Operators of 5 to 8 tonne excavators change between bucket, grading bucket and breaker many times a day. Knocking out pins by hand is slow and hurts people. They need a hydraulic quick coupler that stays on the excavator's arm, picks up the two pins left in each attachment, and locks and releases from the cab. Attachments from different makers have different pin spacings, and one coupler must take them all. With nothing attached, the machine is also used for lifting.

An attachment must not fall off after a hose bursts, after oil leaks away slowly, or if the operator misses the rear pin. The coupler works in mud and grit.

The maker builds excavator attachments. It has plate cutting, forming, machining, welding, painting and hydraulic test benches. Suppliers offer castings, forgings, heat treatment, plating, springs, seals, valves, cylinders and fasteners.

| Item | Target or limit |
|---|---|
| Volume | 600 a year |
| Attachment pins | 50 mm, at any centres from 260 to 320 mm |
| Attachment ears | 175 mm apart or more, reaching up to 75 mm from the pin centres |
| Arm and link | 200 mm wide, for 50 mm pins at 305 mm centres |
| Play of those pins in the coupler | 0.3 mm at most |
| Oil supply | two G 1/4 lines, 210 bar |
| Closing force | 40 kN or more |
| Digging load | 100 kN on the front pin |
| Dragging back | 70 kN on the rear pin |
| Lifting | 1,500 kg, and twice that without yielding |
| Duty | 20 changes a day, 250 days a year, 10 years |
| Overall length and height | 750 and 400 mm at most |
| Mass | 85 kg at most |
| Works cost | €1,500 at most |
| Safety standard | ISO 13031 |

The designer's answer:

**What the pins do to the body**

I measure forward from the rear of the body and up from its underside. The machine's pins sit at 275 and 580 mm, and the front attachment pin at 459. Digging with 100 kN on the front pin puts 100 × 184 / 305 = 60 kN on the front mounting pin. Dragging back is worse. At the widest spacing the rear attachment pin lies at 139 mm, so 70 kN there loads the rear mounting pin with 70 × (580 − 139) / 305 = 101 kN. The duty is 20 × 250 × 10 = 50,000 changes.

**Taking up 60 mm of pin spacing**

The front pin goes into a fixed throat that opens forward. The rear pin lies against a long flat seat, and a moving jaw closes under it.

The jaw could swing or slide. A swinging jaw pivoted 150 mm above the pin would tilt 11.5 degrees each way over the 60 mm range. At one end its tongue would slope downward, and the load would push it open. A sliding jaw keeps its angle at every spacing, so it slides.

The crook has a 30 mm radius for a pin of 25 mm radius, and its centre sits 3.5 mm above the pin's. It therefore touches the pin on a slope of about 45 degrees and wedges it up against the seat, which takes up wear. The tongue reaches 17 mm past the pin's centre, so the jaw must retreat 17 + 25 = 42 mm to free the pin. Range, release and 10 mm in reserve for wear make 112 mm. The stroke is 120.

**Narrow below, wide above**

The lower body must pass between ears 175 mm apart, while the upper part must straddle a 200 mm arm. Straight walls can't do both. Joggled walls would need two bends in hard plate.

I use flat walls stepped out by a 25 mm filler plate. The lower body is 170 mm wide, and the gap between the upper bushes is 204 mm. Each lower wall is a cheek lined by a guide plate, both 12 mm thick. The guide plate's slot carries the edges of the jaw's 12 mm slide plate, with 1 mm of play. A cut-out in the slide plate lets dirt fall through.

**The front hook**

The cheek's neck behind the throat is 35 mm deep and the guide plate's is 29 mm. By stiffness each cheek takes about 33 kN of its wall's 50 kN. The lever is 27 mm, so bending is 33,000 × 27 / (12 × 35² / 6) = 360 MPa, and tension brings it to about 400. The throat's curve raises its edge to about 550. S355 would yield, so cheeks and guides are 450 HB wear plate, which yields at about 1,100. A bent S355 liner joins the two throats and spreads the pin's load.

**A cylinder that fits**

At 210 bar a 56 mm bore pushes 21 × π/4 × 56² = 51.7 kN. With a 30 mm rod it pulls 36.9 kN. The cylinder lies above the slide plate, between the mounting pins and the jaw.

Closed, it has only 228 mm between pin centres for a stroke of 120. Catalogue cylinders of this bore are generally longer, and one would push up the body's length and mass. I make the cylinder and buy its seals and check valve. The base combines eye, valve cavity and both ports. The barrel's 5 mm wall sees 21 × 56 / 10 = 118 MPa. Under the oil pipe's elbow it is cut to 3.5 mm and sees 21 × 56 / 7 = 168 MPa. Dragging back can load the trapped oil harder: on the crook's 45-degree slope, 70 kN pushes the jaw forward with as much, which without friction means 284 bar and 159 MPa in the 5 mm wall. The base and its welds have yet to be calculated for that.

**Keeping the attachment on**

- **Burst hose:** a pilot-operated check valve in the base traps the closing oil.
- **Slow leak:** two nested springs still push the jaw shut. At the widest spacing they are compressed from 367 to 285 mm, and at about 8.2 N/mm that gives some 670 N. Dry seals may drag harder than this, so a 20 mm lock pin goes by hand through the far wall to block a lug on the jaw. Three wall holes cover every rated spacing. Pinned, the jaw can open 21 mm at most, half of what frees the attachment. The lock pin sits 146 mm up, above the ears. Before the design is released, a sprung pawl, lifted by the opening oil, must take over from it and catch the jaw at every spacing; its teeth and its lift ahead of the ram's pull have to be worked out, and it adds mass and cost.
- **Missed rear pin:** a sprung latch closes the front throat. A bar on the jaw lies under the latch's tails and bars it. Near the end of the opening stroke the same bar lifts it.

**Lifting**

A 25 mm plate eye stands on the rear bridge. It takes the 19 mm pin of a 3.25 t bow shackle, which comes with the sling. From an open hook a slack sling could slip off. The eye's rim is 23 mm deep, at a mean radius of 28.5 mm. As a closed ring it bends under the shackle's pin by 0.318 × 29,400 × 28.5 = 266,000 Nmm at twice the load. Over 25 × 23² / 6 that is 121 MPa, and the curve brings it to about 170, half of what S355 bears.

**Mounting pins**

The load is spread over the 200 mm arm and carried by the two bushes, so bending is 50,500 × 70 / 10,500 = 337 MPa. The pins are 42CrMo4, which yields at about 650, and are hardened where the arm turns on them. A blind bore, 30 mm wide and 180 deep, takes 1 kg out of each; solid, they would see 290 MPa. A cross bolt keeps each from turning in the coupler.

Two windows in each side plate take out another 3.2 kg in all. The cheeks could carry the body's bending there alone: over the throat they are 103 mm deep, and digging gives 50,000 × 184 × 121 / 305 / (12 × 103² / 6) = 172 MPa. The side plates only bring the pins' loads down to the fillers. The tightest place is the 85 mm of plate below the front pin, where 30 kN passes 37 mm off the middle: 30,000 / (12 × 85) + 30,000 × 37 / (12 × 85² / 6) = 106 MPa.

**How 600 a year are made**

A cast body would need patterns and cores, and machining of every slot. At this volume and cost aim, welded plate wins. Most plates share one thickness, 12 mm, in two grades, and are laser-cut. The bridge, the throat liner and the jaw's hook are bent on a press brake, with radii of at least two thicknesses. The 25 mm fillers and lifting eye and the 20 mm ribs are plasma-cut.

No cut hole serves as a fit for the mounting pins. Their bushes are welded in under size, then bored in line and honed. Pins and most cylinder parts are turned, and the cylinder's base is milled. The springs are coiled to drawing. Seals, valve, fasteners and linch pins are bought.

**Order of assembly**

1. Weld the walls, join them with liner, tie and bridge, add side plates and bushes, then bore in line.
2. Fit the latch with its springs and pin, then the spring rod and the two jaw springs.
3. Build and pressure-test the cylinder, and pin it to the jaw.
4. Slide both in from the rear, draw the jaw in against its springs and fit the circlip. Run the ram out and fit the anchor pin.
5. Bolt in the rear spacer, which had to be out to let the jaw pass.
6. Fit mounting pins, cross bolts and finger pin. Cycle on gauge pins at both ends of the range, then fit the lock pin.

**Check against the brief**

| Target | Verdict |
|---|---|
| 600 a year | not shown; the processes suit it, but welding and machining hours must be set against the shop's capacity |
| Pins at 260 to 320 mm | met; 10 mm of stroke left at 320 |
| Ears | met; 170 mm body, with the lock parts above the ears and the spacer's bolt heads behind them |
| Arm and link | met; 204 mm gap, 305 mm centres |
| Pin play | 0.2 mm as drawn; met only if the tolerances of bore and pin, still to be set, add 0.1 mm at most |
| Oil supply | met; G 1/4 ports, 210 bar |
| Closing force | met, 51.7 kN |
| 100 kN and 70 kN | to be tested |
| Lifting | eye met by calculation; welds and bridge to be proof-loaded |
| Locking and releasing from the cab | missed where the lock pin is used, as it goes in by hand |
| Burst hose, slow leak, missed rear pin | to be tested; after a slow leak only the lock pin is sure to hold |
| 50,000 changes | to be tested |
| Mud and grit | not shown; dirt cut-out and rod wiper are drawn, grease points for the slides aren't |
| Length, height | met, 663 and 344 mm |
| Mass | missed; 84 kg as drawn, with the weld metal and the pawl on top |
| Works cost | not costed, which must be done before release; one main plate thickness, welded plate and bought seals and valve serve it |
| ISO 13031 | to be tested, once the design with its pawl has been compared with each requirement |

The doubled front hooks and 20 mm jaw ribs cost 4 kg, which I keep for strength. Without the windows in the side plates and the bores in the mounting pins, the coupler would weigh 89 kg as drawn. The 84 kg leave only 1 kg for the weld metal and the pawl, so more metal must go before release; where it can go has to be worked out together with the pawl. The model doesn't yet have the pawl; it still has the hand-fitted lock pin. Other weak spots:

- The S355 throat liner may reach about 300 MPa under 100 kN, which leaves little margin; a stronger grade that still bends to this radius has to be chosen.
- The jaw springs have a small fatigue margin even when shot-peened, and are renewed with the seals.
- The weld toes where the jaw's hook ends on its ribs are estimated to last 74,000 clampings and need inspection.
- The slides have no grease points; these must be added to the guide plates' slots.
- The check valve can be serviced only with the cylinder out.
- The lock pin needs someone on the ground, and it doesn't prove that the rear pin is gripped. After every change, and before anyone steps up to fit the pin, the operator must shake the attachment low over clear ground.

design.py (build123d, millimetres) builds the pieces and their assembly, and ends with product, the parts list, where each made piece names the folder of its shop programs. Its other words: bodies: what moves as one, the first standing still; joins: how the copies of a body hold; joints: a tree, each at 0 in the pose drawn; after: joints that move first; holds_by: the pair that keeps a setting, or hand, or load; stops: copies that meet at the end of a range; loops: pins that close a linkage; followers: pushed along until they touch; springs: their two ends; order: each copy with the way it comes from, and how far; show: about six seconds of the product at work; stands: false if it is held, hung or bolted down; mounted: what a wall, door or bench holds; comes_out: pulls right out; slack: loose by nature, but captive; pushed: stays until it is moved on; part_of: the larger machine; carries: the load of its use; yearly: how many are made in a year; spec: the ratings, loads, sizes and flows of such a product. Part 1 of 2:

FILE: design.py
"""Hydraulic quick coupler for an excavator. X runs along the pins, +Y toward the fixed jaw, Z up.

Plates are drawn flat; for those that stand lengthwise, the sketch's x and y are the coupler's Y and Z.
An outline is a list of corners (x, y) or (x, y, radius); a turned section is a list of (diameter, z).
"""
import math

from build123d import *


# Body, from the middle outward: guide plate, cheek, filler, side plate
PLATE, FILLER = 12, 25
GUIDE_X = 61
CHEEK_X = GUIDE_X + PLATE
FILLER_X = CHEEK_X + PLATE
SIDE_X = FILLER_X + FILLER
OUTER_X = SIDE_X + PLATE
FOOT_Z, SEAT_Z, FILLER_Z, SIDE_Z, LEDGE_Z = 45, 70, 161, 176, 190
SIDE_REAR = 20
# Windows that lighten the side plate, clear of the bushes, the bridge and the filler's welds
SIDE_WINDOWS = [[(80, 205, 20), (205, 205, 20), (205, 300, 20), (80, 250, 20)],
                [(408, 205, 20), (500, 205, 20), (500, 290, 20), (385, 290, 20)]]
# The guide plates are also welded through these slots, which keep clear of the lock pin's holes
PLUG_SLOTS = [((58, 160), 60, 34), ((159, 160), 58, 34), ((285, 160), 42, 34), ((430, 150), 70, 26)]
RAIL_Z, RAIL_END_Z, WELD_LAND = 82, 96, 7  # the guide's lower edge rises at the rear, so that its weld clears the spacer
WELD_PLAY = 0.4  # of a cut hole round a piece that is welded in
PIN_PLAY = 0.2  # of a pin in its two bores: the body's are cut in line after welding, the jaw's lugs are welded on a mandrel

# Mounting pins, for the link and the dipper arm
MOUNT_D, MOUNT_Y, MOUNT_CENTRES, MOUNT_Z = 50, 275, 305, 273
MOUNTS = [(MOUNT_Y, MOUNT_Z), (MOUNT_Y + MOUNT_CENTRES, MOUNT_Z)]
FLANGE_D, FLANGE_T, COLLAR_D = 82, 8, 72
COLLAR_OUT, BOSS_OUT = 23, 10
HEAD_D, HEAD_T, HEAD_ROOT, HEAD_GAP = 60, 12, 0.8, 3  # the mandrel spaces the bushes; the gap takes up the welds' pull
HEAD_X = OUTER_X + BOSS_OUT + HEAD_GAP
MOUNT_L = HEAD_X + OUTER_X + COLLAR_OUT - 1
CROSS_BOLT, CROSS_BOLT_L, CROSS_HOLE, CROSS_OUT, CROSS_NUT_T = 10, 100, 10.5, 11, 8.4
CROSS_AT = HEAD_X + OUTER_X + CROSS_OUT  # from under the pin's head
PIN_BORE, PIN_BORE_DEEP = 30, 180  # lightens the pin from its far end, and stops 10 mm short of the grease way
NIPPLE_WELL, NIPPLE_DEEP, NIPPLE_THREAD, NIPPLE_TAPPED = 25, 12, 10, 9  # M10 x 1
GREASE_D, GREASE_DEEP, GREASE_OUTLET, GREASE_AT = 9, 90, 5, 70

# Bridge, lifting eye, front tie and rear spacer
BRIDGE_BEND, BRIDGE_R, BRIDGE_SLOPE = (39, 224), 25, 27  # a bend that this plate bears
BRIDGE_TOP, BRIDGE_NECK, BRIDGE_LEG = 40, 3, 93
WINDOW_Z, WINDOW_R = 223, 8
WEB_W, WEB_AT = 40, BRIDGE_TOP - PLATE / 2  # stiffens the bridge under the eye
LIFT_T, LIFT_AT, LIFT_R, LIFT_BORE = 25, (5, 282), 40, 34  # for the 19 mm pin of a 3.25 t bow shackle
TIE_W, TIE_AT, TIE_LEAN = 25, (526, 167), 60
SPACER_AT, SPACER_D = (28, 66), 42  # bolted in while the body is welded, so that its length sets the cheeks
SPACER_BOLT, SPACER_BOLT_L, WASHER_T = 20, 40, 3
SPACER_TAPPED, SPACER_CORE, SPACER_DRILLED = 30, 17.5, 36

# Jaws, for attachment pins of 50 mm at 260 to 320 mm centres
BUCKET_PIN, SPREAD_MAX = 50, 320
SEAT_R = BUCKET_PIN / 2 + 0.5
THROAT = (459, 61)
LIP_L, LIP_WRAP = 17, 120
LIP_BEVEL = 8  # on the back of the fixed jaw's ends, for flush welds that the latch's teeth can pass
RECESS_Y = THROAT[0] - SPREAD_MAX - BUCKET_PIN / 2 - 6  # the recess runs back far enough for the widest spread
CROOK, CROOK_R = (179.5, 48.5), 30  # wider and higher than the pin, so that its slope wedges the pin up against the cheeks
JAW_W, JAW_LEG, TONGUE_RISE = 128, 17.5, 3  # the tongue rises to its tip, so that a load on it draws the jaw shut
TONGUE_L, TONGUE_REACH, TONGUE_R = 22, 13.5, 8  # bent long to lie on the die, then milled back so that the pin swings past
OPEN, SHUT = 66, 54  # the jaw's travel forward and back
SLIDE_Z, SLIDE_REAR, SLIDE_FRONT, SLIDE_PLAY = 116, 22, 275, 0.5
SLIDE_W = 2 * CHEEK_X - 2
DRAIN_Y, DRAIN = 165, (26, 64, 12)  # lets dirt fall through the slide plate
LUG_X, LUG_REAR, LUG_R = 42, 30, 26
RIB_X, RIB_T, RIB_REAR = 21.5, 20, 140  # the ribs run 6.5 mm inside the latch's tails
BAR_D, BAR_AT = 20, (333, 53)  # the jaw's tail bar, which works the latch

# Lock pin. It goes in above the attachment's ears, through whichever of three holes in the far wall the jaw's lug leaves free; with the jaw
# open, the lug blanks all three. Its flag goes over a stud outside the wall, and a linch pin through that stud keeps it in
LOCK_Z, LOCK_D, LOCK_PLAY = 146, 20, 0.5
LOCK_STEP, LOCK_SLOT_L, LOCK_LEAD = 17, 41, 7  # the jaw is caught within a step at any spread; the front slot's middle lies 7 behind the front hole
KEEPER_AT, KEEPER_D, FLAG_NEAR = (159, LOCK_Z), 12, 50
FLAG_HOLES = [FLAG_NEAR, FLAG_NEAR + 2 * LOCK_STEP]
LOCK_HOLES = [(KEEPER_AT[0] + y, LOCK_Z) for y in (-FLAG_NEAR, *FLAG_HOLES)]
LOCK_AT = LOCK_HOLES[-1]
# As the jaw shuts, step by step: front hole and front slot, rear hole and rear slot, middle hole and front slot, front hole ahead of the lug
LOCK_SLOTS = [(LOCK_HOLES[0][0] - LOCK_LEAD + LOCK_STEP, LOCK_Z), (LOCK_AT[0] - LOCK_LEAD, LOCK_Z)]
LOCK_HEAD_D, LOCK_HEAD_T, STEM_D, STEM_L, RING_HOLE = 26, 12, 12, 28, 5.5  # the head sets the flag out, so that the linch pin clears the filler
PEG_AT, PEG_OFF = (64, LOCK_Z), 8  # a peg inside the far lug carries a spare linch pin; it comes to the rear opening as the jaw shuts
LINCH_D, LINCH_L, LINCH_HEAD, LINCH_TALL, LINCH_RING, LINCH_WIRE = 4.5, 32, 8.5, 8, 32, 2
LINCH_HOLE, LINCH_OFF, LINCH_END = 5, 4.5, 7  # its hole, and how far that lies from the plate and from the pin's end

# Front latch
PIVOT, PIN_D = (371, 91), 25
ARM_X = GUIDE_X - 1 - PLATE
LATCH_LIFT, FINGER_R = 27, 120.5  # the finger leaves the attachment's pin 3 mm of play
TAIL_L, TAIL_GAP = 94, 1.5  # each arm's tail lies over the tail bar until the jaw is nearly open
TAIL_RAKE = 6  # its tip is cut back, to pass the welds on the jaw hook's back
FINGER_PIN_AT, FINGER_PIN_D, FINGER_PIN_TURN = (507, 60), 12, 45
FINGER_PIN_END = 5  # beyond each linch pin: the ends rise between the cheeks, however latch and pin float
COIL_WIRE, COIL_R, COIL_PITCH, COIL_TURNS, COIL_X = 4, 15.5, 4.5, 4, 24
COIL_LEGS, COIL_FREE = (85, 32), 28  # one leg on the fixed jaw, one on the latch bar; degrees of preload

# Two shot-peened springs of opposite hand, one inside the other under the slide plate, push the jaw shut with 670 N at the widest spread
MAIN_SPRING, INNER_SPRING, SPRING_FREE = (40, 5, 27), (28, 3.5, 39), 367  # outside diameter, wire, coils
SPRING_Z, SPRING_SEAT, SPRING_LUG_W = 94, 119, 50
FLAT_W, FLAT_AT = 42, 8  # on the latch pin, for the spring's washer
SPRING_FRONT = PIVOT[0] - FLAT_AT - WASHER_T
SPRING_ROD_D, STUD_D, STUD_L, TOMMY_D, TOMMY_AT = 20, 12, 22, 6, 40
STUD_RELIEF = (9.4, -WASHER_T - 3.15, 3.15)
CAGE_GROOVE = (19, SPRING_FRONT - SPRING_SEAT + PLATE + SHUT + 2, 1.3)  # a circlip holds the sprung jaw just beyond its stroke
SPRING_ROD_L = CAGE_GROOVE[1] + 5
DRAW_BOLT, DRAW_CORE, DRAW_TAPPED, DRAW_DRILLED = 10, 8.5, 20, 24  # for the bolt that draws the jaw in against the springs

# Cylinder, 56 x 30 x 120 for 210 bar
AXIS_Z, ANCHOR_Y, ROD_PIN_Y = 189, 347, 53
ANCHOR = (ANCHOR_Y, AXIS_Z)
EYE_BORE, ANCHOR_L, ANCHOR_WINDOW = 32, 240, 38
BORE, ROD_D, BARREL_D, STROKE, PRESSURE = 56, 30, 66, OPEN + SHUT, 210
BASE_W, BASE_H, BASE_REAR, BASE_FRONT, BASE_STEP, BASE_DECK = 70, 85, 24, 72, 28, 3
PILOT_D, PILOT_L = BORE - 0.1, 3  # centres the barrel on the base
BASE_TOP, BASE_LOW = BARREL_D / 2, BARREL_D / 2 - BASE_H
SLEEVE_D, SLEEVE_X = 48, BASE_W / 2 + 1
PISTON_L, PISTON_STOP, SPIGOT_THREAD, SPIGOT_L = 25, 39, 20, 23
GLAND_L, GLAND_FLANGE, GLAND_THREAD, FINE_PITCH = 33, 6, 60, 1.5
BARREL_L = PILOT_L + STROKE + PISTON_L + GLAND_L - GLAND_FLANGE
BARREL_THREAD_L, BARREL_RELIEF_L, BARREL_LEAD_L = 11, 3.15, 17
SPANNER_D, SPANNER_DEEP, GLAND_PITCH, PISTON_PITCH = 5, 4, 50, 30  # holes for a face pin spanner
BASE_FACE = ANCHOR_Y - BASE_REAR
EYE_W, EYE_FRONT = 50, 20
ROD_L = BASE_FACE - OPEN - PISTON_L - ROD_PIN_Y - EYE_FRONT
# A set screw with a jam nut stands in a groove of each of its two pins; a third, under the guide ring, locks the piston on the rod
SET_SCREW, SET_PITCH, SET_CORE, SET_SCREW_L, ANCHOR_SCREW_L = 8, 1.25, 6.8, 16, 25
SET_GROOVE_W, PIN_WAIST = 12, EYE_BORE - 3
# Grooves for standard seals: diameter, start, width
WIPER_GROOVE, ROD_SEAL_GROOVE, ROD_GUIDE_GROOVE = (38, 2, 5), (40, 11, 8), (33, 21.5, 10)
GLAND_RING_W, BACKUP_T = 4, 1.4  # the gland's O-ring shares its groove with a back-up ring, on the side away from the oil
GLAND_RING_GROOVE, SPIGOT_RING_GROOVE, RING_SEAT = (BORE - 5, 23.5, BACKUP_T + GLAND_RING_W), (18, -2.65, 2.65), 21.2
RING_LEAD_L, RING_LEAD_ANGLE, RING_LEAD_R = 1.3, 20, 0.2  # the piston's lead-in for its O-ring, with rounded edges, to ISO 3601-2
PISTON_GUIDE_GROOVE, PISTON_SEAL_GROOVE = (BORE - 3, 4, 10), (BORE - 11, 16.5, 4.2)
# Oil ways. Port A locks, through the check valve; port B opens that valve and feeds the rod side. Both are G 1/4 to ISO 1179-1, with 12 of full thread
PORT_D, PORT_PITCH, PORT_CORE, PORT_TAPPED, PORT_DEEP = 13.16, 1.337, 11.8, 16, 19
WAY_D, INLET_D, PORT_A_X, PISTON_WAY = 6, 5, -8, (7, -22.5)
VALVE_AT, VALVE_THREAD, VALVE_TAPPED, VALVE_WELL, VALVE_SEAT = (42, -31), 20, 16, 35, 26
VALVE_STEPS = [(RING_SEAT, 2.6), (18.5, 23), (16, 37), (14, 55)]  # diameter and depth: O-ring, load, inlet, pilot
VALVE_LEADS, LEAD_ANGLE = [(RING_SEAT + 1, 0.1), *VALVE_STEPS[1:3]], 60  # where a cone leads each seal into its bore
PIPE_D, PIPE_BORE, PIPE_R, PIPE_ANGLE, PIPE_SOCKET, PIPE_PLAY = 8, 5, 45, 32, 5, 0.2
PIPE_X, PIPE_Z = -PIPE_R * math.sin(math.radians(PIPE_ANGLE)), -PIPE_R * math.cos(math.radians(PIPE_ANGLE))
FEED_AT, FEED_D = BARREL_L - 26, 4
ELBOW_D, ELBOW_H, ELBOW_SEAT, ELBOW_SEAT_D, ELBOW_DEEP = 18, 23, 31.5, 18.5, 16
PIPE_L = FEED_AT - ELBOW_D / 2 + 2 * PIPE_SOCKET

UP, DOWN = (Align.CENTER, Align.CENTER, Align.MIN), (Align.CENTER, Align.CENTER, Align.MAX)


def polar(radius, angle):
    return radius * math.cos(math.radians(angle)), radius * math.sin(math.radians(angle))


def outline(*corners):
    with BuildSketch() as sketch:
        with BuildLine():
            FilletPolyline([c[:2] for c in corners], radius=[c[2] if len(c) > 2 else 0 for c in corners], close=True)
        make_face()
    return sketch.sketch


def section(*points):
    return outline(*[(d / 2, z) for d, z in points])


def groove(land, floor, start, width):
    """The four points of a groove in a turned section"""
    return [(land, start), (floor, start), (floor, start + width), (land, start + width)]


def bent_strip(radius, start, angle, first_leg, second_leg):
    """Section of a plate that is bent round the origin, counter-clockwise from start"""
    with BuildSketch() as strip:
        with BuildLine():
            inner = CenterArc((0, 0), radius, start, angle)
            outer = CenterArc((0, 0), radius + PLATE, start, angle)
            for end, length in ((0, -first_leg), (1, second_leg)):
                leg = (inner % end) * length
                Polyline(inner @ end, inner @ end + leg, outer @ end + leg, outer @ end)
        make_face()
    return strip.sketch


def drill(at, along, diameter, depth, point=118):
    """Cuts a drilled hole from the part that is being built"""
    tip = depth + diameter / 2 / math.tan(math.radians(point / 2))
    shape = Plane.XZ * section((0, 0), (diameter, 0), (diameter, depth), (0, round(tip, 3)))
    add(Plane(at, z_dir=along) * Solid.revolve(shape.face(), 360, Axis.Z), mode=Mode.SUBTRACT)


def on_bridge(along, below=0):
    """A place on the bridge's slope, from the end of its bend and below its top face"""
    place = Vector(along, BRIDGE_R + PLATE - below).rotate(Axis.Z, BRIDGE_SLOPE) + BRIDGE_BEND
    return place.X, place.Y


BRIDGE_FACE = BRIDGE_BEND[0] - BRIDGE_R - PLATE
LIP_Z, LIP_Y = THROAT[1] - SEAT_R, THROAT[0] + LIP_L
LATCH_STOP = Vector(THROAT) + polar(SEAT_R + PLATE, 270 - LIP_WRAP) + polar(LIP_L, 180 - LIP_WRAP)  # the fixed jaw's top corner
LATCH_BAR_AT = polar(34, 42)
# The lip and throat that cheek and guide plate share
LIP = [(LIP_Y, LIP_Z - PLATE, 4), (LIP_Y, LIP_Z, 2), (THROAT[0], LIP_Z), (THROAT[0], THROAT[1] + SEAT_R)]
# The top edge that guide plate, cheek and filler share, with its hump over the anchor pin
LEDGE = [(554, LEDGE_Z, 3), (ANCHOR_Y + 63, LEDGE_Z, 20), (ANCHOR_Y, 248, 42), (ANCHOR_Y - 63, LEDGE_Z, 20)]
# The tower at the rear of cheek and filler, which carries the bridge
NOTCH = BRIDGE_NECK - 2  # leaves the cut corner clear of the bridge
TOWER = [on_bridge(BRIDGE_TOP, PLATE), on_bridge(NOTCH, PLATE), on_bridge(NOTCH),
         (0, on_bridge(0)[1] - on_bridge(0)[0] * math.tan(math.radians(BRIDGE_SLOPE)), BRIDGE_R + PLATE)]


# ---------------------------------------------------------------- body

def make_side_plate():
    with BuildPart() as plate:
        with BuildSketch():
            add(outline((SIDE_REAR, SIDE_Z, 2), (ANCHOR_Y - 52, SIDE_Z, 20), (ANCHOR_Y, 144, 45), (ANCHOR_Y + 52, SIDE_Z, 20),
                        (562, SIDE_Z, 3), (641, 274, 60), (594, 350, 60), (420, 310, 540), (266, 346, 80), (143, 325, 500),
                        (SIDE_REAR, 249, 3)))
            for window in SIDE_WINDOWS:
                add(outline(*window), mode=Mode.SUBTRACT)
            with Locations(*MOUNTS):
                Circle((COLLAR_D + WELD_PLAY) / 2, mode=Mode.SUBTRACT)
            with Locations(ANCHOR):
                Circle(ANCHOR_WINDOW / 2, mode=Mode.SUBTRACT)
        extrude(amount=PLATE)
    return plate.part


def make_filler():
    with BuildPart() as filler:
        with BuildSketch():
            add(outline((0, FILLER_Z, 2), (ANCHOR_Y - 57, FILLER_Z, 20), (ANCHOR_Y, 151, 60), (ANCHOR_Y + 57, FILLER_Z, 20),
                        (547, FILLER_Z, 3), *LEDGE, (TOWER[0][0], LEDGE_Z, 8), *TOWER))
            with Locations(ANCHOR):
                Circle(ANCHOR_WINDOW / 2, mode=Mode.SUBTRACT)
        extrude(amount=FILLER)
    return filler.part


def make_cheek():
    with BuildPart() as cheek:
        with BuildSketch():
            add(outline((0, FOOT_Z, 10), (RECESS_Y, FOOT_Z, 4), (RECESS_Y, SEAT_Z, 20), (349, SEAT_Z, 150), (438, 0, 35),
                        (464, 0, 12), (464, LIP_Z - PLATE, 4), *LIP, (514, 92, 5), (542, 140, 40), *LEDGE, (125, LEDGE_Z, 20), *TOWER))
            with Locations(THROAT):
                Circle(SEAT_R, mode=Mode.SUBTRACT)
            for place, diameter in ((ANCHOR, SLEEVE_D + WELD_PLAY), (PIVOT, PIN_D), (SPACER_AT, SPACER_BOLT + 1)):
                with Locations(place):
                    Circle(diameter / 2, mode=Mode.SUBTRACT)
        extrude(amount=PLATE)
    return cheek.part


def make_far_cheek():
    with BuildPart() as cheek:
        add(make_cheek())
        with Locations(*LOCK_HOLES):
            Hole((LOCK_D + LOCK_PLAY) / 2)
        with Locations(KEEPER_AT):
            Hole((KEEPER_D + WELD_PLAY) / 2)
    return cheek.part


def make_guide_plate():
    """Lines the cheek and doubles its front hook. Its slot is the channel for the slide plate."""
    rear, chin = BRIDGE_FACE + PLATE, 464 - WELD_LAND
    with BuildPart() as guide:
        with BuildSketch():
            add(outline((rear, RAIL_END_Z, 2), (52, RAIL_END_Z, 15), (72, RAIL_Z, 15), (344, RAIL_Z, 150), (440, WELD_LAND, 28), (chin, WELD_LAND, 6),
                        (chin, LIP_Z - PLATE, 4), *LIP, (478, 88.5, 4), (478, 148, 15), (544, 148), *LEDGE, (rear, LEDGE_Z)))
            with Locations(THROAT):
                Circle(SEAT_R, mode=Mode.SUBTRACT)
            with Locations(*LOCK_HOLES):
                Circle((LOCK_D + LOCK_PLAY) / 2, mode=Mode.SUBTRACT)
            with Locations((rear, SLIDE_Z + PLATE / 2)):
                SlotOverall(2 * (SLIDE_FRONT + OPEN + PLATE - rear), PLATE + 2 * SLIDE_PLAY, mode=Mode.SUBTRACT)
            for place, length, width in PLUG_SLOTS:
                with Locations(place):
                    SlotOverall(length, width, mode=Mode.SUBTRACT)
            for place, diameter in ((ANCHOR, SLEEVE_D + WELD_PLAY), (PIVOT, PIN_D)):
                with Locations(place):
                    Circle(diameter / 2, mode=Mode.SUBTRACT)
        extrude(amount=PLATE)
    return guide.part


def make_bridge():
    """Bent plate across the rear; the jaw and its cylinder go in between its two legs"""
    with BuildPart() as bridge:
        with BuildSketch():
            add(bent_strip(BRIDGE_R, 90 + BRIDGE_SLOPE, 90 - BRIDGE_SLOPE, BRIDGE_TOP, BRIDGE_LEG))
        extrude(amount=CHEEK_X, both=True)
        with BuildSketch(Plane.XY.rotated((0, 0, BRIDGE_SLOPE))):  # the wings that reach out to the side plates
            with Locations((BRIDGE_NECK, BRIDGE_R)):
                Rectangle(BRIDGE_TOP - BRIDGE_NECK, PLATE, align=(Align.MIN, Align.MIN))
        extrude(amount=SIDE_X, both=True)
        with BuildSketch(Plane.YZ):
            with Locations((WINDOW_Z - BRIDGE_BEND[1], 0)):
                RectangleRounded(2 * BRIDGE_LEG, 2 * GUIDE_X, WINDOW_R, align=(Align.MAX, Align.CENTER))
        extrude(amount=-BRIDGE_R - PLATE, mode=Mode.SUBTRACT)
    return bridge.part


def make_lifting_eye():
    """Closed, so that a slack sling can't slip off"""
    (y, z), out = LIFT_AT, LIFT_R
    with BuildPart() as eye:
        with BuildSketch():
            add(outline((y - out, z - out, out - 1), (12, z - out), on_bridge(BRIDGE_TOP - 1), (y + out, z + out, out - 1),
                        (y - out, z + out, out - 1)))
            with Locations(LIFT_AT):
                Circle(LIFT_BORE / 2, mode=Mode.SUBTRACT)
            with Locations(BRIDGE_BEND):
                add(bent_strip(BRIDGE_R, 90 + BRIDGE_SLOPE, 90 - BRIDGE_SLOPE, BRIDGE_TOP, BRIDGE_LEG), mode=Mode.SUBTRACT)
        extrude(amount=LIFT_T)
    return eye.part


def make_fixed_jaw():
    """Lines the throat from wall to wall"""
    with BuildPart() as jaw:
        with BuildSketch():
            add(bent_strip(SEAT_R, 270 - LIP_WRAP, LIP_WRAP, LIP_L, LIP_L))
        extrude(amount=GUIDE_X, both=True)
        back = jaw.faces().filter_by(GeomType.CYLINDER).sort_by(SortBy.AREA)[-1]
        chamfer(back.edges().filter_by(GeomType.CIRCLE), LIP_BEVEL)  # it runs on along both legs
    return jaw.part


def make_front_tie():
    with BuildPart() as tie:
        Box(TIE_W, PLATE, 2 * GUIDE_X)
    return tie.part


def make_bridge_web():
    with BuildPart() as web:
        Box(WEB_W, PLATE, 2 * CHEEK_X)
    return web.part

def turned(points):
    with BuildPart() as piece:
        with BuildSketch(Plane.XZ):
            add(section(*points))
        revolve(axis=Axis.Z)
    return piece.part


def bush_section(out, bevel):
    """A flanged bush goes through the side plate from inside: the flange is the inner boss"""
    end = PLATE + out
    return [(MOUNT_D + 2, -FLANGE_T), (FLANGE_D - 2, -FLANGE_T), (FLANGE_D, 1 - FLANGE_T), (FLANGE_D, 0), (COLLAR_D, 0),
            (COLLAR_D, end - bevel), (COLLAR_D - 2 * bevel, end), (MOUNT_D + 2, end), (MOUNT_D, end - 1), (MOUNT_D, 1 - FLANGE_T)]


COLLAR, BOSS = bush_section(COLLAR_OUT, 5), bush_section(BOSS_OUT, 1)


def make_collar():
    with BuildPart() as collar:
        add(turned(COLLAR))
        drill((-COLLAR_D / 2, 0, PLATE + CROSS_OUT), (1, 0, 0), CROSS_HOLE, COLLAR_D)
    return collar.part


def make_boss():
    return turned(BOSS)


def tube_section(inside, outside, length):
    return [(inside + 2, 0), (outside - 2, 0), (outside, 1), (outside, length - 1), (outside - 2, length), (inside + 2, length),
            (inside, length - 1), (inside, 1)]


ANCHOR_SLEEVE = tube_section(EYE_BORE, SLEEVE_D, FILLER_X - SLEEVE_X)


def make_anchor_sleeve():
    return turned(ANCHOR_SLEEVE)

def make_spacer():
    with BuildPart() as spacer:
        Cylinder(SPACER_D / 2, 2 * CHEEK_X)
        for end in (1, -1):
            drill((0, 0, end * CHEEK_X), (0, 0, -end), SPACER_CORE, SPACER_DRILLED, 140)
            drill((0, 0, end * CHEEK_X), (0, 0, -end), SPACER_BOLT, SPACER_TAPPED, 180)
    return spacer.part


# ---------------------------------------------------------------- pins

def pin_section(diameter, length, bevel, *grooves):
    half = length / 2
    return [(0, -half), (diameter - 2 * bevel, -half), (diameter, bevel - half), *[p for g in grooves for p in groove(diameter, *g)],
            (diameter, half - bevel), (diameter - 2 * bevel, half), (0, half)]


MOUNT_SHANK = MOUNT_D - PIN_PLAY
MOUNTING_PIN = [(0, -HEAD_T), (HEAD_D - 3, -HEAD_T), (HEAD_D, 1.5 - HEAD_T), (HEAD_D, 0), (MOUNT_SHANK + 2 * HEAD_ROOT, 0), (MOUNT_SHANK, HEAD_ROOT),
                (MOUNT_SHANK, MOUNT_L - 2), (MOUNT_SHANK - 4, MOUNT_L), (0, MOUNT_L)]
SET_GROOVE = (PIN_WAIST, -SET_GROOVE_W / 2, SET_GROOVE_W)
ANCHOR_PIN = pin_section(EYE_BORE - PIN_PLAY, ANCHOR_L, 1.5, SET_GROOVE)
ROD_PIN = pin_section(EYE_BORE - PIN_PLAY, 2 * (LUG_X + PLATE), 1.5, SET_GROOVE)
LATCH_PIN = pin_section(PIN_D - PIN_PLAY, 2 * FILLER_X, 1.5)
FINGER_LINCH_X = ARM_X + PLATE + LINCH_OFF
FINGER_PIN = pin_section(FINGER_PIN_D, 2 * (FINGER_LINCH_X + FINGER_PIN_END), 1)
LOCK_L, STEM_END = FILLER_X - LUG_X + 2, -LOCK_HEAD_T - STEM_L  # from under the head
RING_AT = STEM_END + STEM_D / 2
LOCK_PIN = [(0, STEM_END), (STEM_D - 2, STEM_END), (STEM_D, STEM_END + 1), (STEM_D, -LOCK_HEAD_T), (LOCK_HEAD_D - 2, -LOCK_HEAD_T),
            (LOCK_HEAD_D, 1 - LOCK_HEAD_T), (LOCK_HEAD_D, 0), (LOCK_D, 0), (LOCK_D, LOCK_L - 2), (LOCK_D - 4, LOCK_L), (0, LOCK_L)]
FLAG_X = FILLER_X + LOCK_HEAD_T + PLATE
KEEPER_X, SPARE_X = FLAG_X + LINCH_OFF, LUG_X - PEG_OFF  # of their linch pins
KEEPER_L, PEG_L = KEEPER_X + LINCH_END - CHEEK_X, PLATE + PEG_OFF + LINCH_END
SPRING_ROD = [(0, -STUD_L), (STUD_D - 2.5, -STUD_L), (STUD_D, 1.25 - STUD_L), *groove(STUD_D, *STUD_RELIEF), (STUD_D, 0), (SPRING_ROD_D, 0),
              *groove(SPRING_ROD_D, *CAGE_GROOVE), (SPRING_ROD_D, SPRING_ROD_L - 1), (SPRING_ROD_D - 2, SPRING_ROD_L), (0, SPRING_ROD_L)]
STUD_SEAT = (-FLAT_AT, SPRING_Z - PIVOT[1], 0)


def make_mounting_pin():
    with BuildPart() as pin:
        add(turned(MOUNTING_PIN))
        drill((0, 0, -HEAD_T), (0, 0, 1), GREASE_D, GREASE_DEEP, 140)
        drill((0, 0, -HEAD_T), (0, 0, 1), NIPPLE_THREAD, NIPPLE_DEEP + NIPPLE_TAPPED, 180)
        drill((0, 0, -HEAD_T), (0, 0, 1), NIPPLE_WELL, NIPPLE_DEEP, 180)
        drill((0, 0, MOUNT_L), (0, 0, -1), PIN_BORE, PIN_BORE_DEEP)
        drill((0, -MOUNT_D / 2, GREASE_AT), (0, 1, 0), GREASE_OUTLET, MOUNT_D / 2)
        drill((-MOUNT_D / 2, 0, CROSS_AT), (1, 0, 0), CROSS_HOLE, MOUNT_D)
    return pin.part


def make_anchor_pin():
    return turned(ANCHOR_PIN)


def make_rod_pin():
    return turned(ROD_PIN)


def make_latch_pin():
    """The spring rod is screwed through its middle, and keeps it in"""
    with BuildPart() as pin:
        add(turned(LATCH_PIN))
        with BuildSketch(Plane.YZ.offset(-FLAT_AT)):
            Rectangle(PIN_D, FLAT_W)
        extrude(amount=-PIN_D, mode=Mode.SUBTRACT)
        drill(STUD_SEAT, (1, 0, 0), STUD_D, PIN_D)
    return pin.part


def make_lock_pin():
    """Put by hand through the far wall and the jaw's lug, so that the jaw can't open"""
    with BuildPart() as pin:
        add(turned(LOCK_PIN))
        drill((-STEM_D / 2, 0, RING_AT), (1, 0, 0), RING_HOLE, STEM_D)
    return pin.part


def make_lock_flag():
    """Welded on the lock pin's stem; one of its two holes meets the keeper stud from each of the pin's three places"""
    with BuildPart() as flag:
        with BuildSketch():
            SlotCenterPoint((FLAG_HOLES[-1] / 2, 0), (0, 0), LOCK_HEAD_D)
            Circle((STEM_D + WELD_PLAY) / 2, mode=Mode.SUBTRACT)
            with Locations(*[(x, 0) for x in FLAG_HOLES]):
                Circle(KEEPER_D / 2 + LOCK_PLAY, mode=Mode.SUBTRACT)
        extrude(amount=PLATE)
    return flag.part


def linch_stud(length):
    """Welded into a plate, with its cross hole lengthwise"""
    with BuildPart() as stud:
        add(turned(pin_section(KEEPER_D, length, 1)))
        drill((-KEEPER_D / 2, 0, length / 2 - LINCH_END), (1, 0, 0), LINCH_HOLE, KEEPER_D)
    return stud.part


def make_keeper_stud():
    return linch_stud(KEEPER_L)


def make_spare_peg():
    return linch_stud(PEG_L)


def make_finger_pin():
    """Ties the latch's two fingers; it stays in"""
    with BuildPart() as pin:
        add(turned(FINGER_PIN))
        for z in (-FINGER_LINCH_X, FINGER_LINCH_X):
            drill((-FINGER_PIN_D / 2, 0, z), (1, 0, 0), LINCH_HOLE, FINGER_PIN_D)
    return pin.part


def make_spring_rod():
    with BuildPart() as rod:
        add(turned(SPRING_ROD))
        drill((-SPRING_ROD_D / 2, 0, SPRING_ROD_L - TOMMY_AT), (1, 0, 0), TOMMY_D, SPRING_ROD_D)  # for a tommy bar
        drill((0, 0, SPRING_ROD_L), (0, 0, -1), DRAW_CORE, DRAW_DRILLED, 140)
        drill((0, 0, SPRING_ROD_L), (0, 0, -1), DRAW_BOLT, DRAW_TAPPED, 180)
    return rod.part


# ---------------------------------------------------------------- sliding jaw

def make_slide_plate():
    with BuildPart() as plate:
        with BuildSketch():
            RectangleRounded(SLIDE_W, SLIDE_FRONT - SLIDE_REAR, 3, align=(Align.CENTER, Align.MIN))
            with Locations((0, DRAIN_Y - SLIDE_REAR)):
                RectangleRounded(*DRAIN, mode=Mode.SUBTRACT)
        extrude(amount=PLATE)
    return plate.part


def make_jaw_hook():
    with BuildPart() as hook:
        with BuildSketch() as profile:
            add(bent_strip(CROOK_R, 270 - TONGUE_RISE, 90 + TONGUE_RISE, TONGUE_L, JAW_LEG))
            with Locations((-TONGUE_REACH, 0)):
                Rectangle(TONGUE_L, JAW_W, align=(Align.MAX, Align.CENTER), mode=Mode.SUBTRACT)
            fillet(profile.vertices().group_by(Axis.X)[0].sort_by(Axis.Y)[0], TONGUE_R)
        extrude(amount=JAW_W / 2, both=True)
    return hook.part


def make_jaw_rib():
    """Hangs the hook from the slide plate, and carries the tail bar on its nose"""
    y, z = CROOK
    back = y + CROOK_R + PLATE
    with BuildPart() as rib:
        with BuildSketch():
            add(outline((y - 2, 0, 2), (230, 0, 40), (248, 29, 20), (BAR_AT[0], 29, 4), BAR_AT, (284, 72, 15), (SLIDE_FRONT - WELD_LAND, SLIDE_Z),
                        (RIB_REAR, SLIDE_Z), (RIB_REAR, 106, 3), (back, 94, 30), (back, z), (y - 2, z)))
            for place, radius in ((CROOK, CROOK_R + PLATE), (BAR_AT, BAR_D / 2)):
                with Locations(place):
                    Circle(radius, mode=Mode.SUBTRACT)
        extrude(amount=RIB_T)
    return rib.part


def make_tail_bar():
    """Runs under the latch's tails and so bars it; at the end of the opening stroke it meets their teeth and lifts it"""
    with BuildPart() as bar:
        Cylinder(BAR_D / 2, 2 * (ARM_X + PLATE) - 4)
    return bar.part


def make_jaw_lug():
    foot, top = SLIDE_Z + PLATE, AXIS_Z + LUG_R
    with BuildPart() as lug:
        with BuildSketch():
            add(outline((LUG_REAR, foot), (SLIDE_FRONT - 8, foot), (SLIDE_FRONT - 8, 156, 5), (235, LEDGE_Z, 30), (98, LEDGE_Z, 20),
                        (70, top, LUG_R), (LUG_REAR, top, ROD_PIN_Y - LUG_REAR)))
            with Locations((ROD_PIN_Y, AXIS_Z)):
                Circle(EYE_BORE / 2, mode=Mode.SUBTRACT)
            with Locations(*LOCK_SLOTS):
                SlotOverall(LOCK_SLOT_L, LOCK_D + 2 * SLIDE_PLAY + LOCK_PLAY, mode=Mode.SUBTRACT)
            with Locations(PEG_AT):
                Circle((KEEPER_D + WELD_PLAY) / 2, mode=Mode.SUBTRACT)
        extrude(amount=PLATE)
    return lug.part


def make_spring_lug():
    half, top, low = SPRING_LUG_W / 2, SLIDE_Z - SPRING_Z, SEAT_Z + 3 - SPRING_Z  # it passes over the attachment's pin
    with BuildPart() as lug:
        with BuildSketch():
            add(outline((-half, low, 15), (half, low, 15), (half, top), (-half, top)))
            Circle(SPRING_ROD_D / 2 + 0.5, mode=Mode.SUBTRACT)
        extrude(amount=PLATE)
    return lug.part


def coil(outside, wire, _):
    with BuildPart() as spring:
        Cylinder(outside / 2, SPRING_FRONT - SPRING_SEAT, align=UP)
        Hole(outside / 2 - wire)
    return spring.part


def make_main_spring():
    return coil(*MAIN_SPRING)


def make_inner_spring():
    return coil(*INNER_SPRING)


# ---------------------------------------------------------------- front latch

def make_latch_arm():
    """The finger's inner face is an arc about the pivot; the tail keeps it down, and the tooth under the pivot lifts it"""
    rest, bar = LATCH_STOP.Y - PIVOT[1], Vector(BAR_AT) - PIVOT
    tail = bar.Y + BAR_D / 2 + TAIL_GAP
    tooth = (bar + (OPEN, 0)).rotate(Axis.Z, -LATCH_LIFT).X + BAR_D / 2
    with BuildPart() as arm:
        with BuildSketch():
            add(outline((-TAIL_L, tail, 2), (tooth, tail, 6), (tooth, -51, 3), (27, -51, 5), (52, rest, 10), (FINGER_R, rest, 3), (FINGER_R, -29, 115),
                        (107.5, -54.5, 3), (119, -66, 4), (135, -68, 8), (153, -35, 70), (151, 28, 30), (17, 45, 24), (-22, 16, 30),
                        (TAIL_RAKE - TAIL_L, tail + 14, 6)))
            for place, diameter in (((0, 0), PIN_D), (LATCH_BAR_AT, BAR_D + WELD_PLAY), (Vector(FINGER_PIN_AT) - PIVOT, FINGER_PIN_D + LOCK_PLAY)):
                with Locations(place):
                    Circle(diameter / 2, mode=Mode.SUBTRACT)
        extrude(amount=PLATE)
    return arm.part


def make_latch_bar():
    """Joins the two arms and takes the springs' legs; it is sawn like the tail bar"""
    return make_tail_bar()


def leg_root(centre, radius, way):
    """The angle at which a leg leaves the coil so that it lies against a round piece"""
    reach = COIL_R + COIL_WIRE / 2 + radius
    return math.degrees(math.atan2(centre.Y, centre.X) + way * math.acos(reach / centre.length)) % 360


COIL_START = leg_root(Vector(THROAT) - PIVOT, SEAT_R + PLATE, 1)
COIL_WRAP = leg_root(Vector(LATCH_BAR_AT), BAR_D / 2, -1) - COIL_START + 360 * COIL_TURNS
COIL_H = COIL_PITCH * COIL_WRAP / 360
COIL_XS = [COIL_X, -COIL_X - COIL_H]
COIL_TIPS = [Vector(COIL_R, -COIL_LEGS[0]).rotate(Axis.Z, COIL_START), Vector(COIL_R, COIL_LEGS[1], COIL_H).rotate(Axis.Z, COIL_START + COIL_WRAP)]


def make_latch_spring():
    with BuildPart() as spring:
        with BuildLine():
            points = [(*polar(COIL_R, COIL_WRAP * n / 60), COIL_H * n / 60) for n in range(61)]
            turns = Spline(points, tangents=[(0, 1), polar(1, COIL_WRAP + 90)], tangent_scalars=[1, 1])
        with BuildSketch(turns ^ 0):
            Circle(COIL_WIRE / 2)
        sweep()
        for end, length in zip(spring.faces().filter_by(GeomType.PLANE).sort_by(Axis.Z), COIL_LEGS):
            extrude(end, length)
    return spring.part


# ---------------------------------------------------------------- cylinder

THREAD_AT = BARREL_L - BARREL_THREAD_L
BARREL_RELIEF = (GLAND_THREAD + 0.4, THREAD_AT - BARREL_RELIEF_L, BARREL_RELIEF_L)
HONE_RELIEF = (BORE + 0.6, PILOT_L, 3.15)
BARREL = [(BORE + 1, 0), (BARREL_D - 6, 0), (BARREL_D, 3), (BARREL_D, BARREL_L), (GLAND_THREAD, BARREL_L), *groove(GLAND_THREAD, *BARREL_RELIEF)[:0:-1],
          (BORE + 1.5, BARREL_RELIEF[1]), (BORE, BARREL_L - BARREL_LEAD_L), *groove(BORE, *HONE_RELIEF)[::-1], (BORE, 0.5)]
GLAND_BORE, GLAND_SPIGOT, PISTON_D = ROD_D + 0.3, BORE - 0.1, BORE - 0.4
GLAND_RELIEF, GLAND_THREAD_END, GLAND_NOSE = (GLAND_THREAD - 2.4, GLAND_FLANGE, 2.65), 17, BORE - 5
GLAND_OUTSIDE = [(BARREL_D - 2, 0), (BARREL_D, 1), (BARREL_D, GLAND_FLANGE), *groove(GLAND_THREAD, *GLAND_RELIEF)[1:],
                 (GLAND_THREAD, GLAND_THREAD_END), (GLAND_SPIGOT, GLAND_THREAD_END + 2), *groove(GLAND_SPIGOT, *GLAND_RING_GROOVE),
                 (GLAND_SPIGOT, 30), (GLAND_NOSE, 31), (GLAND_NOSE, GLAND_L)]
GLAND_INSIDE = [(34, 0), (34, WIPER_GROOVE[1]), *groove(GLAND_BORE, *WIPER_GROOVE)[1:], *groove(GLAND_BORE, *ROD_SEAL_GROOVE),
                *groove(GLAND_BORE, *ROD_GUIDE_GROOVE), (GLAND_BORE, GLAND_L)]
PISTON_OUTSIDE = [(PISTON_STOP, 0), (PISTON_STOP, 1), (PISTON_D - 1, 1), (PISTON_D, 1.5), *groove(PISTON_D, *PISTON_GUIDE_GROOVE),
                  *groove(PISTON_D, *PISTON_SEAL_GROOVE), (PISTON_D, PISTON_L - 0.5), (PISTON_D - 1, PISTON_L)]
PISTON_THREAD_L = PISTON_L - SPIGOT_RING_GROOVE[2]
RING_MOUTH = RING_SEAT + 2 * RING_LEAD_L * math.tan(math.radians(RING_LEAD_ANGLE))
PISTON_INSIDE = [(SPIGOT_THREAD, 0), (SPIGOT_THREAD, PISTON_THREAD_L), (RING_SEAT, PISTON_THREAD_L), (RING_SEAT, PISTON_L - RING_LEAD_L),
                 (RING_MOUTH, PISTON_L)]
PISTON_SET_HOLE = ((-PISTON_GUIDE_GROOVE[0] / 2, 0, PISTON_GUIDE_GROOVE[1] + PISTON_GUIDE_GROOVE[2] / 2), (1, 0, 0))
ROD_SHANK = ROD_D - 0.06  # under its chrome
ROD = [(0, -SPIGOT_L), (SPIGOT_THREAD - 2, -SPIGOT_L), (SPIGOT_THREAD, 1 - SPIGOT_L), *groove(SPIGOT_THREAD, *SPIGOT_RING_GROOVE)[:3],
       (ROD_D - 2, 0), (ROD_SHANK, 4), (ROD_SHANK, ROD_L - 3), (ROD_D - 6, ROD_L), (0, ROD_L)]
# Holes in the base: at, along, diameter, depth, the drill's point. Its sketch's x, y and z are the coupler's Y, Z and X
BASE_OUTLINE = [(PILOT_L - BASE_REAR, BASE_LOW), (BASE_FRONT, BASE_LOW), (BASE_FRONT, BASE_DECK), (BASE_STEP, BASE_DECK), (BASE_STEP, BASE_TOP),
                (PILOT_L - BASE_REAR, BASE_TOP)]
PORT_A, PORT_B = ((VALVE_AT[0], BASE_DECK, PORT_A_X), (0, -1, 0)), ((BASE_FRONT, PIPE_Z, PIPE_X), (-1, 0, 0))
PIPE_WAY = PIPE_D + PIPE_PLAY  # a mandrel through port B and the elbow clocks the barrel for welding; the pipe then goes in that way
OIL_WAYS = [((-BASE_REAR, PISTON_WAY[1], PISTON_WAY[0]), (1, 0, 0), WAY_D, BASE_REAR + VALVE_AT[0] - 2),
            ((-BASE_REAR, PIPE_Z, PIPE_X), (1, 0, 0), PIPE_WAY, BASE_REAR + VALVE_AT[0] + 1), (*PORT_B, PIPE_WAY, BASE_FRONT - VALVE_AT[0]),
            (*PORT_A, INLET_D, BASE_DECK - VALVE_AT[1])]
SET_HOLE = ((0, BASE_TOP, 0), (0, -1, 0))

def make_cylinder_base():
    """Eye and valve block in one"""
    with BuildPart() as base:
        with BuildSketch():
            add(outline(*BASE_OUTLINE))
            Circle(EYE_BORE / 2, mode=Mode.SUBTRACT)
        extrude(amount=BASE_W / 2, both=True)
        with BuildSketch(Plane.YZ.offset(-BASE_REAR)):
            Circle(PILOT_D / 2)
        extrude(amount=PILOT_L)
        drill((*VALVE_AT, VALVE_SEAT), (0, 0, 1), VALVE_WELL, BASE_W, 180)
        for diameter, depth in [(VALVE_THREAD, VALVE_TAPPED), *VALVE_STEPS]:
            drill((*VALVE_AT, VALVE_SEAT), (0, 0, -1), diameter, depth, 180)
        for diameter, depth in VALVE_LEADS:
            drill((*VALVE_AT, VALVE_SEAT), (0, 0, -1), diameter, depth, LEAD_ANGLE)
        for way in OIL_WAYS:
            drill(*way)
        for port in (PORT_A, PORT_B):
            drill(*port, PORT_CORE, PORT_DEEP)
            drill(*port, PORT_D, PORT_TAPPED, 180)
        drill(*SET_HOLE, SET_SCREW, BASE_TOP, 180)
    return base.part

def make_barrel():
    with BuildPart() as barrel:
        add(turned(BARREL))
        drill((BARREL_D / 2, 0, FEED_AT), (-1, 0, 0), ELBOW_SEAT_D, BARREL_D / 2 - ELBOW_SEAT, 180)
        drill((BARREL_D / 2, 0, FEED_AT), (-1, 0, 0), FEED_D, 10)
    return barrel.part


ELBOW = [(0, 0), (ELBOW_D, 0), (ELBOW_D, ELBOW_H - 1), (ELBOW_D - 2, ELBOW_H), (0, ELBOW_H)]
ELBOW_INLET = ((ELBOW_D / 2, 0, PIPE_R - ELBOW_SEAT), (-1, 0, 0))


def make_pipe_elbow():
    with BuildPart() as elbow:
        add(turned(ELBOW))
        drill((0, 0, 0), (0, 0, 1), PIPE_BORE, ELBOW_DEEP)
        drill(*ELBOW_INLET, PIPE_WAY, PIPE_SOCKET)
    return elbow.part


def make_oil_pipe():
    with BuildPart() as pipe:
        Cylinder(PIPE_D / 2, PIPE_L, align=UP)
        Hole(PIPE_BORE / 2)
    return pipe.part


def make_gland():
    with BuildPart() as gland:
        add(turned(GLAND_OUTSIDE + GLAND_INSIDE[::-1]))
        for x in (-GLAND_PITCH / 2, GLAND_PITCH / 2):
            drill((x, 0, 0), (0, 0, 1), SPANNER_D, SPANNER_DEEP)
    return gland.part


def make_piston():
    with BuildPart() as piston:
        add(turned(PISTON_OUTSIDE + PISTON_INSIDE[::-1]))
        lead_in = piston.faces().filter_by(GeomType.CONE).sort_by(SortBy.AREA)[0]
        fillet(lead_in.edges().filter_by(GeomType.CIRCLE), RING_LEAD_R)
        drill(*PISTON_SET_HOLE, SET_SCREW, PISTON_D / 2, 180)
        for y in (-PISTON_PITCH / 2, PISTON_PITCH / 2):
            drill((0, y, 0), (0, 0, 1), SPANNER_D, SPANNER_DEEP)
    return piston.part


def make_rod():
    return turned(ROD)


EYE_SET_HOLE = ((0, LUG_R, EYE_W / 2), (0, -1, 0))


def make_rod_eye():
    with BuildPart() as eye:
        with BuildSketch():
            add(outline((-LUG_R, -LUG_R, LUG_R), (EYE_FRONT, -LUG_R, 2), (EYE_FRONT, LUG_R, 2), (-LUG_R, LUG_R, 18)))
            Circle(EYE_BORE / 2, mode=Mode.SUBTRACT)
        extrude(amount=EYE_W)
        drill(*EYE_SET_HOLE, SET_SCREW, LUG_R, 180)
    return eye.part


# ---------------------------------------------------------------- bought parts

def hexagon(flats, height, bore=0):
    with BuildPart() as nut:
        with BuildSketch():
            RegularPolygon(flats / 2, 6, major_radius=False)
        extrude(amount=height)
        bevel = 0.062 * flats
        add(turned([(bore, 0), (flats, 0), (1.155 * flats, bevel), (1.155 * flats, height - bevel), (flats, height), (bore, height)]), mode=Mode.INTERSECT)
    return nut.part


def make_bolt(diameter, length, flats, head):
    with BuildPart() as bolt:
        add(hexagon(flats, head))
        Cylinder(diameter / 2, length, align=DOWN)
        chamfer(bolt.edges().group_by(Axis.Z)[0], 0.6)
    return bolt.part


def make_ring(inside, outside, width):
    with BuildPart() as ring:
        Cylinder(outside / 2, width, align=UP)
        Hole(inside / 2)
    return ring.part


def make_split_ring(inside, outside, width):
    with BuildPart() as ring:
        add(make_ring(inside, outside, width))
        Box(outside, 3, 2 * outside, align=(Align.MIN, Align.CENTER, Align.CENTER), mode=Mode.SUBTRACT)
    return ring.part


def make_backup_ring():
    """Its ends overlap in a scarf of 30 degrees, so that it opens to go on and leaves the O-ring no gap"""
    with BuildPart() as ring:
        add(make_ring(GLAND_RING_GROOVE[0], BORE, BACKUP_T))
        with BuildSketch(Plane.YZ):
            with Locations((0, BACKUP_T / 2)):
                Rectangle(4 * BACKUP_T, 0.1, rotation=30)
        extrude(amount=BORE, mode=Mode.SUBTRACT)
    return ring.part


def make_o_ring(bore, cord):
    with BuildPart() as ring:
        Torus((bore + cord) / 2, cord / 2)
    return ring.part


def make_rod_seal():
    """The seals are drawn free: their lips stand into what they press on"""
    return turned([(30.7, 0), (39.3, 0), (39.5, 2.8), (41, 5.7), (39.8, 7), (37, 7), (35, 3.9), (33, 7), (30.2, 7), (29, 5.7), (30.5, 2.8)])


def make_wiper():
    return turned([(29, -3), (32, -3), (33.5, 0), (38.4, 0), (38.4, 4.8), (31.5, 4.8), (31.5, 0)])


def make_set_screw(length):
    with BuildPart() as screw:
        Cylinder(SET_SCREW / 2, length, align=DOWN)
        chamfer(screw.edges().group_by(Axis.Z)[0], 0.6)
        with BuildSketch():
            RegularPolygon(2, 6, major_radius=False)
        extrude(amount=-5, mode=Mode.SUBTRACT)
    return screw.part


def make_circlip():
    inner = CAGE_GROOVE[0] / 2
    with BuildPart() as ring:
        with BuildSketch():
            with Locations((0, 0.5)):
                Circle(inner + 2.1)
            with Locations((0, -inner - 1.2)):
                RectangleRounded(11, 5, 1)
            Circle(inner, mode=Mode.SUBTRACT)
            Rectangle(3, 2 * inner, align=(Align.CENTER, Align.MAX), mode=Mode.SUBTRACT)
            with Locations((-3.5, -inner - 1.6), (3.5, -inner - 1.6)):
                Circle(1, mode=Mode.SUBTRACT)
        extrude(amount=1.2)
    return ring.part


def make_grease_nipple():
    with BuildPart() as nipple:
        with BuildSketch():
            RegularPolygon(5.5, 6, major_radius=False, rotation=30)
        extrude(amount=3)
        add(turned([(0, -5.5), (NIPPLE_THREAD - 1.2, -5.5), (NIPPLE_THREAD, -4.9), (NIPPLE_THREAD, 0), (6, 0), (6, 3), (4.9, 4.4), (4.9, 5.8),
                    (6.5, 6.8), (6.5, 7.9), (3.2, 10.5), (0, 10.5)]))
        drill((0, 0, -5.5), (0, 0, 1), 2.5, 8.5, 180)
    return nipple.part


def make_check_valve():
    """Cartridge: oil goes in at the middle waist and out at the upper one; pressure on the nose opens the way back"""
    with BuildPart() as valve:
        add(hexagon(24, 8))
        add(turned([(0, 0), (18, 0), (18, -2.6), (VALVE_THREAD, -2.6), (VALVE_THREAD, -13), (14, -13), (14, -25.5), (15.95, -25.5),
                    (15.95, -31), (12, -31), (12, -39.5), (13.95, -39.5), (13.95, -44.5), (0, -44.5)]))
        for z in (-19, -35):
            drill((-10, 0, z), (1, 0, 0), 5, 20)
        drill((0, 0, -19), (0, 0, -1), 6, 16, 180)
    return valve.part


def make_linch_pin():
    with BuildPart() as pin:
        Cylinder(LINCH_HEAD / 2, LINCH_TALL, align=UP)
        fillet(pin.edges().group_by(Axis.Z)[-1], 2)
        Cylinder(LINCH_D / 2, LINCH_L, align=DOWN)
        chamfer(pin.edges().group_by(Axis.Z)[0], 2.7, 1.1)
        drill((-LINCH_HEAD, 0, LINCH_TALL / 2), (1, 0, 0), LINCH_WIRE + 0.3, 2 * LINCH_HEAD)
    return pin.part


def make_linch_ring():
    """Its ends are bent into the pin's head; closed, it rests on the pin's side"""
    radius, out = (LINCH_RING - LINCH_WIRE) / 2, (LINCH_HEAD + LINCH_WIRE) / 2 + 1
    reach = radius + math.sqrt(radius**2 - out**2)
    lean = math.degrees(math.asin((LINCH_D + LINCH_WIRE + 0.1) / 2 / reach))
    with BuildPart() as ring:
        with BuildLine(Plane.XZ) as wire:
            Line((0.5, 0), (out, 0))
            ThreePointArc((out, 0), (0, -reach), (-out, 0))
            Line((-out, 0), (-0.5, 0))
            fillet([v for v in wire.vertices() if abs(v.X) > 1], 1.5 * LINCH_WIRE)
        with BuildSketch(Plane.YZ.offset(0.5)):
            Circle(LINCH_WIRE / 2)
        sweep(path=wire.wires()[0])
    return Pos(0, 0, LINCH_TALL / 2) * Rot(lean, 0, 0) * ring.part


def across(x, place=(0, 0), turn=0):
    """Stands a plate or pin across the coupler, its own z along +X."""
    return Pos(x, *place) * Plane.YZ.location * Rot(0, 0, turn)


def both_sides(x, thickness, place=(0, 0)):
    return [across(x, place), across(-x - thickness, place)]


def rearward(y, z=AXIS_Z, x=0):
    """Lays a round piece along the coupler, its own z toward the rear"""
    return Pos(x, y, z) * Plane.XZ.location


def linch(x, place, turn, shaft, end=1):
    """A linch pin across a shaft that ends toward +X or -X; its head points to the angle turn"""
    return across(x, place, turn) * Plane((shaft / 2, 0, 0), x_dir=(0, end, 0), z_dir=(1, 0, 0)).location


FLIP = Rot(180, 0, 0)

if __name__ == "__main__":
    side_plate, filler, guide_plate = make_side_plate(), make_filler(), make_guide_plate()
    collar, boss, sleeve, mounting_pin = make_collar(), make_boss(), make_anchor_sleeve(), make_mounting_pin()
    jaw_rib, jaw_lug, latch_arm, latch_spring = make_jaw_rib(), make_jaw_lug(), make_latch_arm(), make_latch_spring()
    cross_bolt, cross_nut = make_bolt(CROSS_BOLT, CROSS_BOLT_L, 16, 6.4), hexagon(16, CROSS_NUT_T, CROSS_BOLT)
    spacer_bolt, washer, nipple = make_bolt(SPACER_BOLT, SPACER_BOLT_L, 30, 12.5), make_ring(21, 37, WASHER_T), make_grease_nipple()
    set_screw, jam_nut = make_set_screw(SET_SCREW_L), hexagon(13, 4, SET_SCREW)
    linch_pin, linch_ring = make_linch_pin(), make_linch_ring()
    linches = [linch(-KEEPER_X, KEEPER_AT, 180, KEEPER_D, -1),
               *[linch(end * FINGER_LINCH_X, FINGER_PIN_AT, FINGER_PIN_TURN, FINGER_PIN_D, end) for end in (1, -1)],
               linch(-SPARE_X, PEG_AT, 180, KEEPER_D)]
    lock_pin, spring_rod = across(-FILLER_X, LOCK_AT), rearward(SPRING_FRONT, SPRING_Z)
    heads = [across(-HEAD_X, place) for place in MOUNTS]
    # the two bolts point at each other
    bolts = [rearward(y, z, OUTER_X + CROSS_OUT) * Rot(turn, 0, 0) * Rot(0, 0, 90) for (y, z), turn in zip(MOUNTS, (0, 180))]
    nuts = [bolt * FLIP * Pos(0, 0, COLLAR_D / 2 + n * CROSS_NUT_T) for bolt in bolts for n in (0, 1)]
    barrel = rearward(BASE_FACE + PILOT_L) * Rot(0, 0, 270 - PIPE_ANGLE)
    gland = rearward(BASE_FACE + PILOT_L - BARREL_L - GLAND_FLANGE) * FLIP
    piston = rearward(BASE_FACE - OPEN)
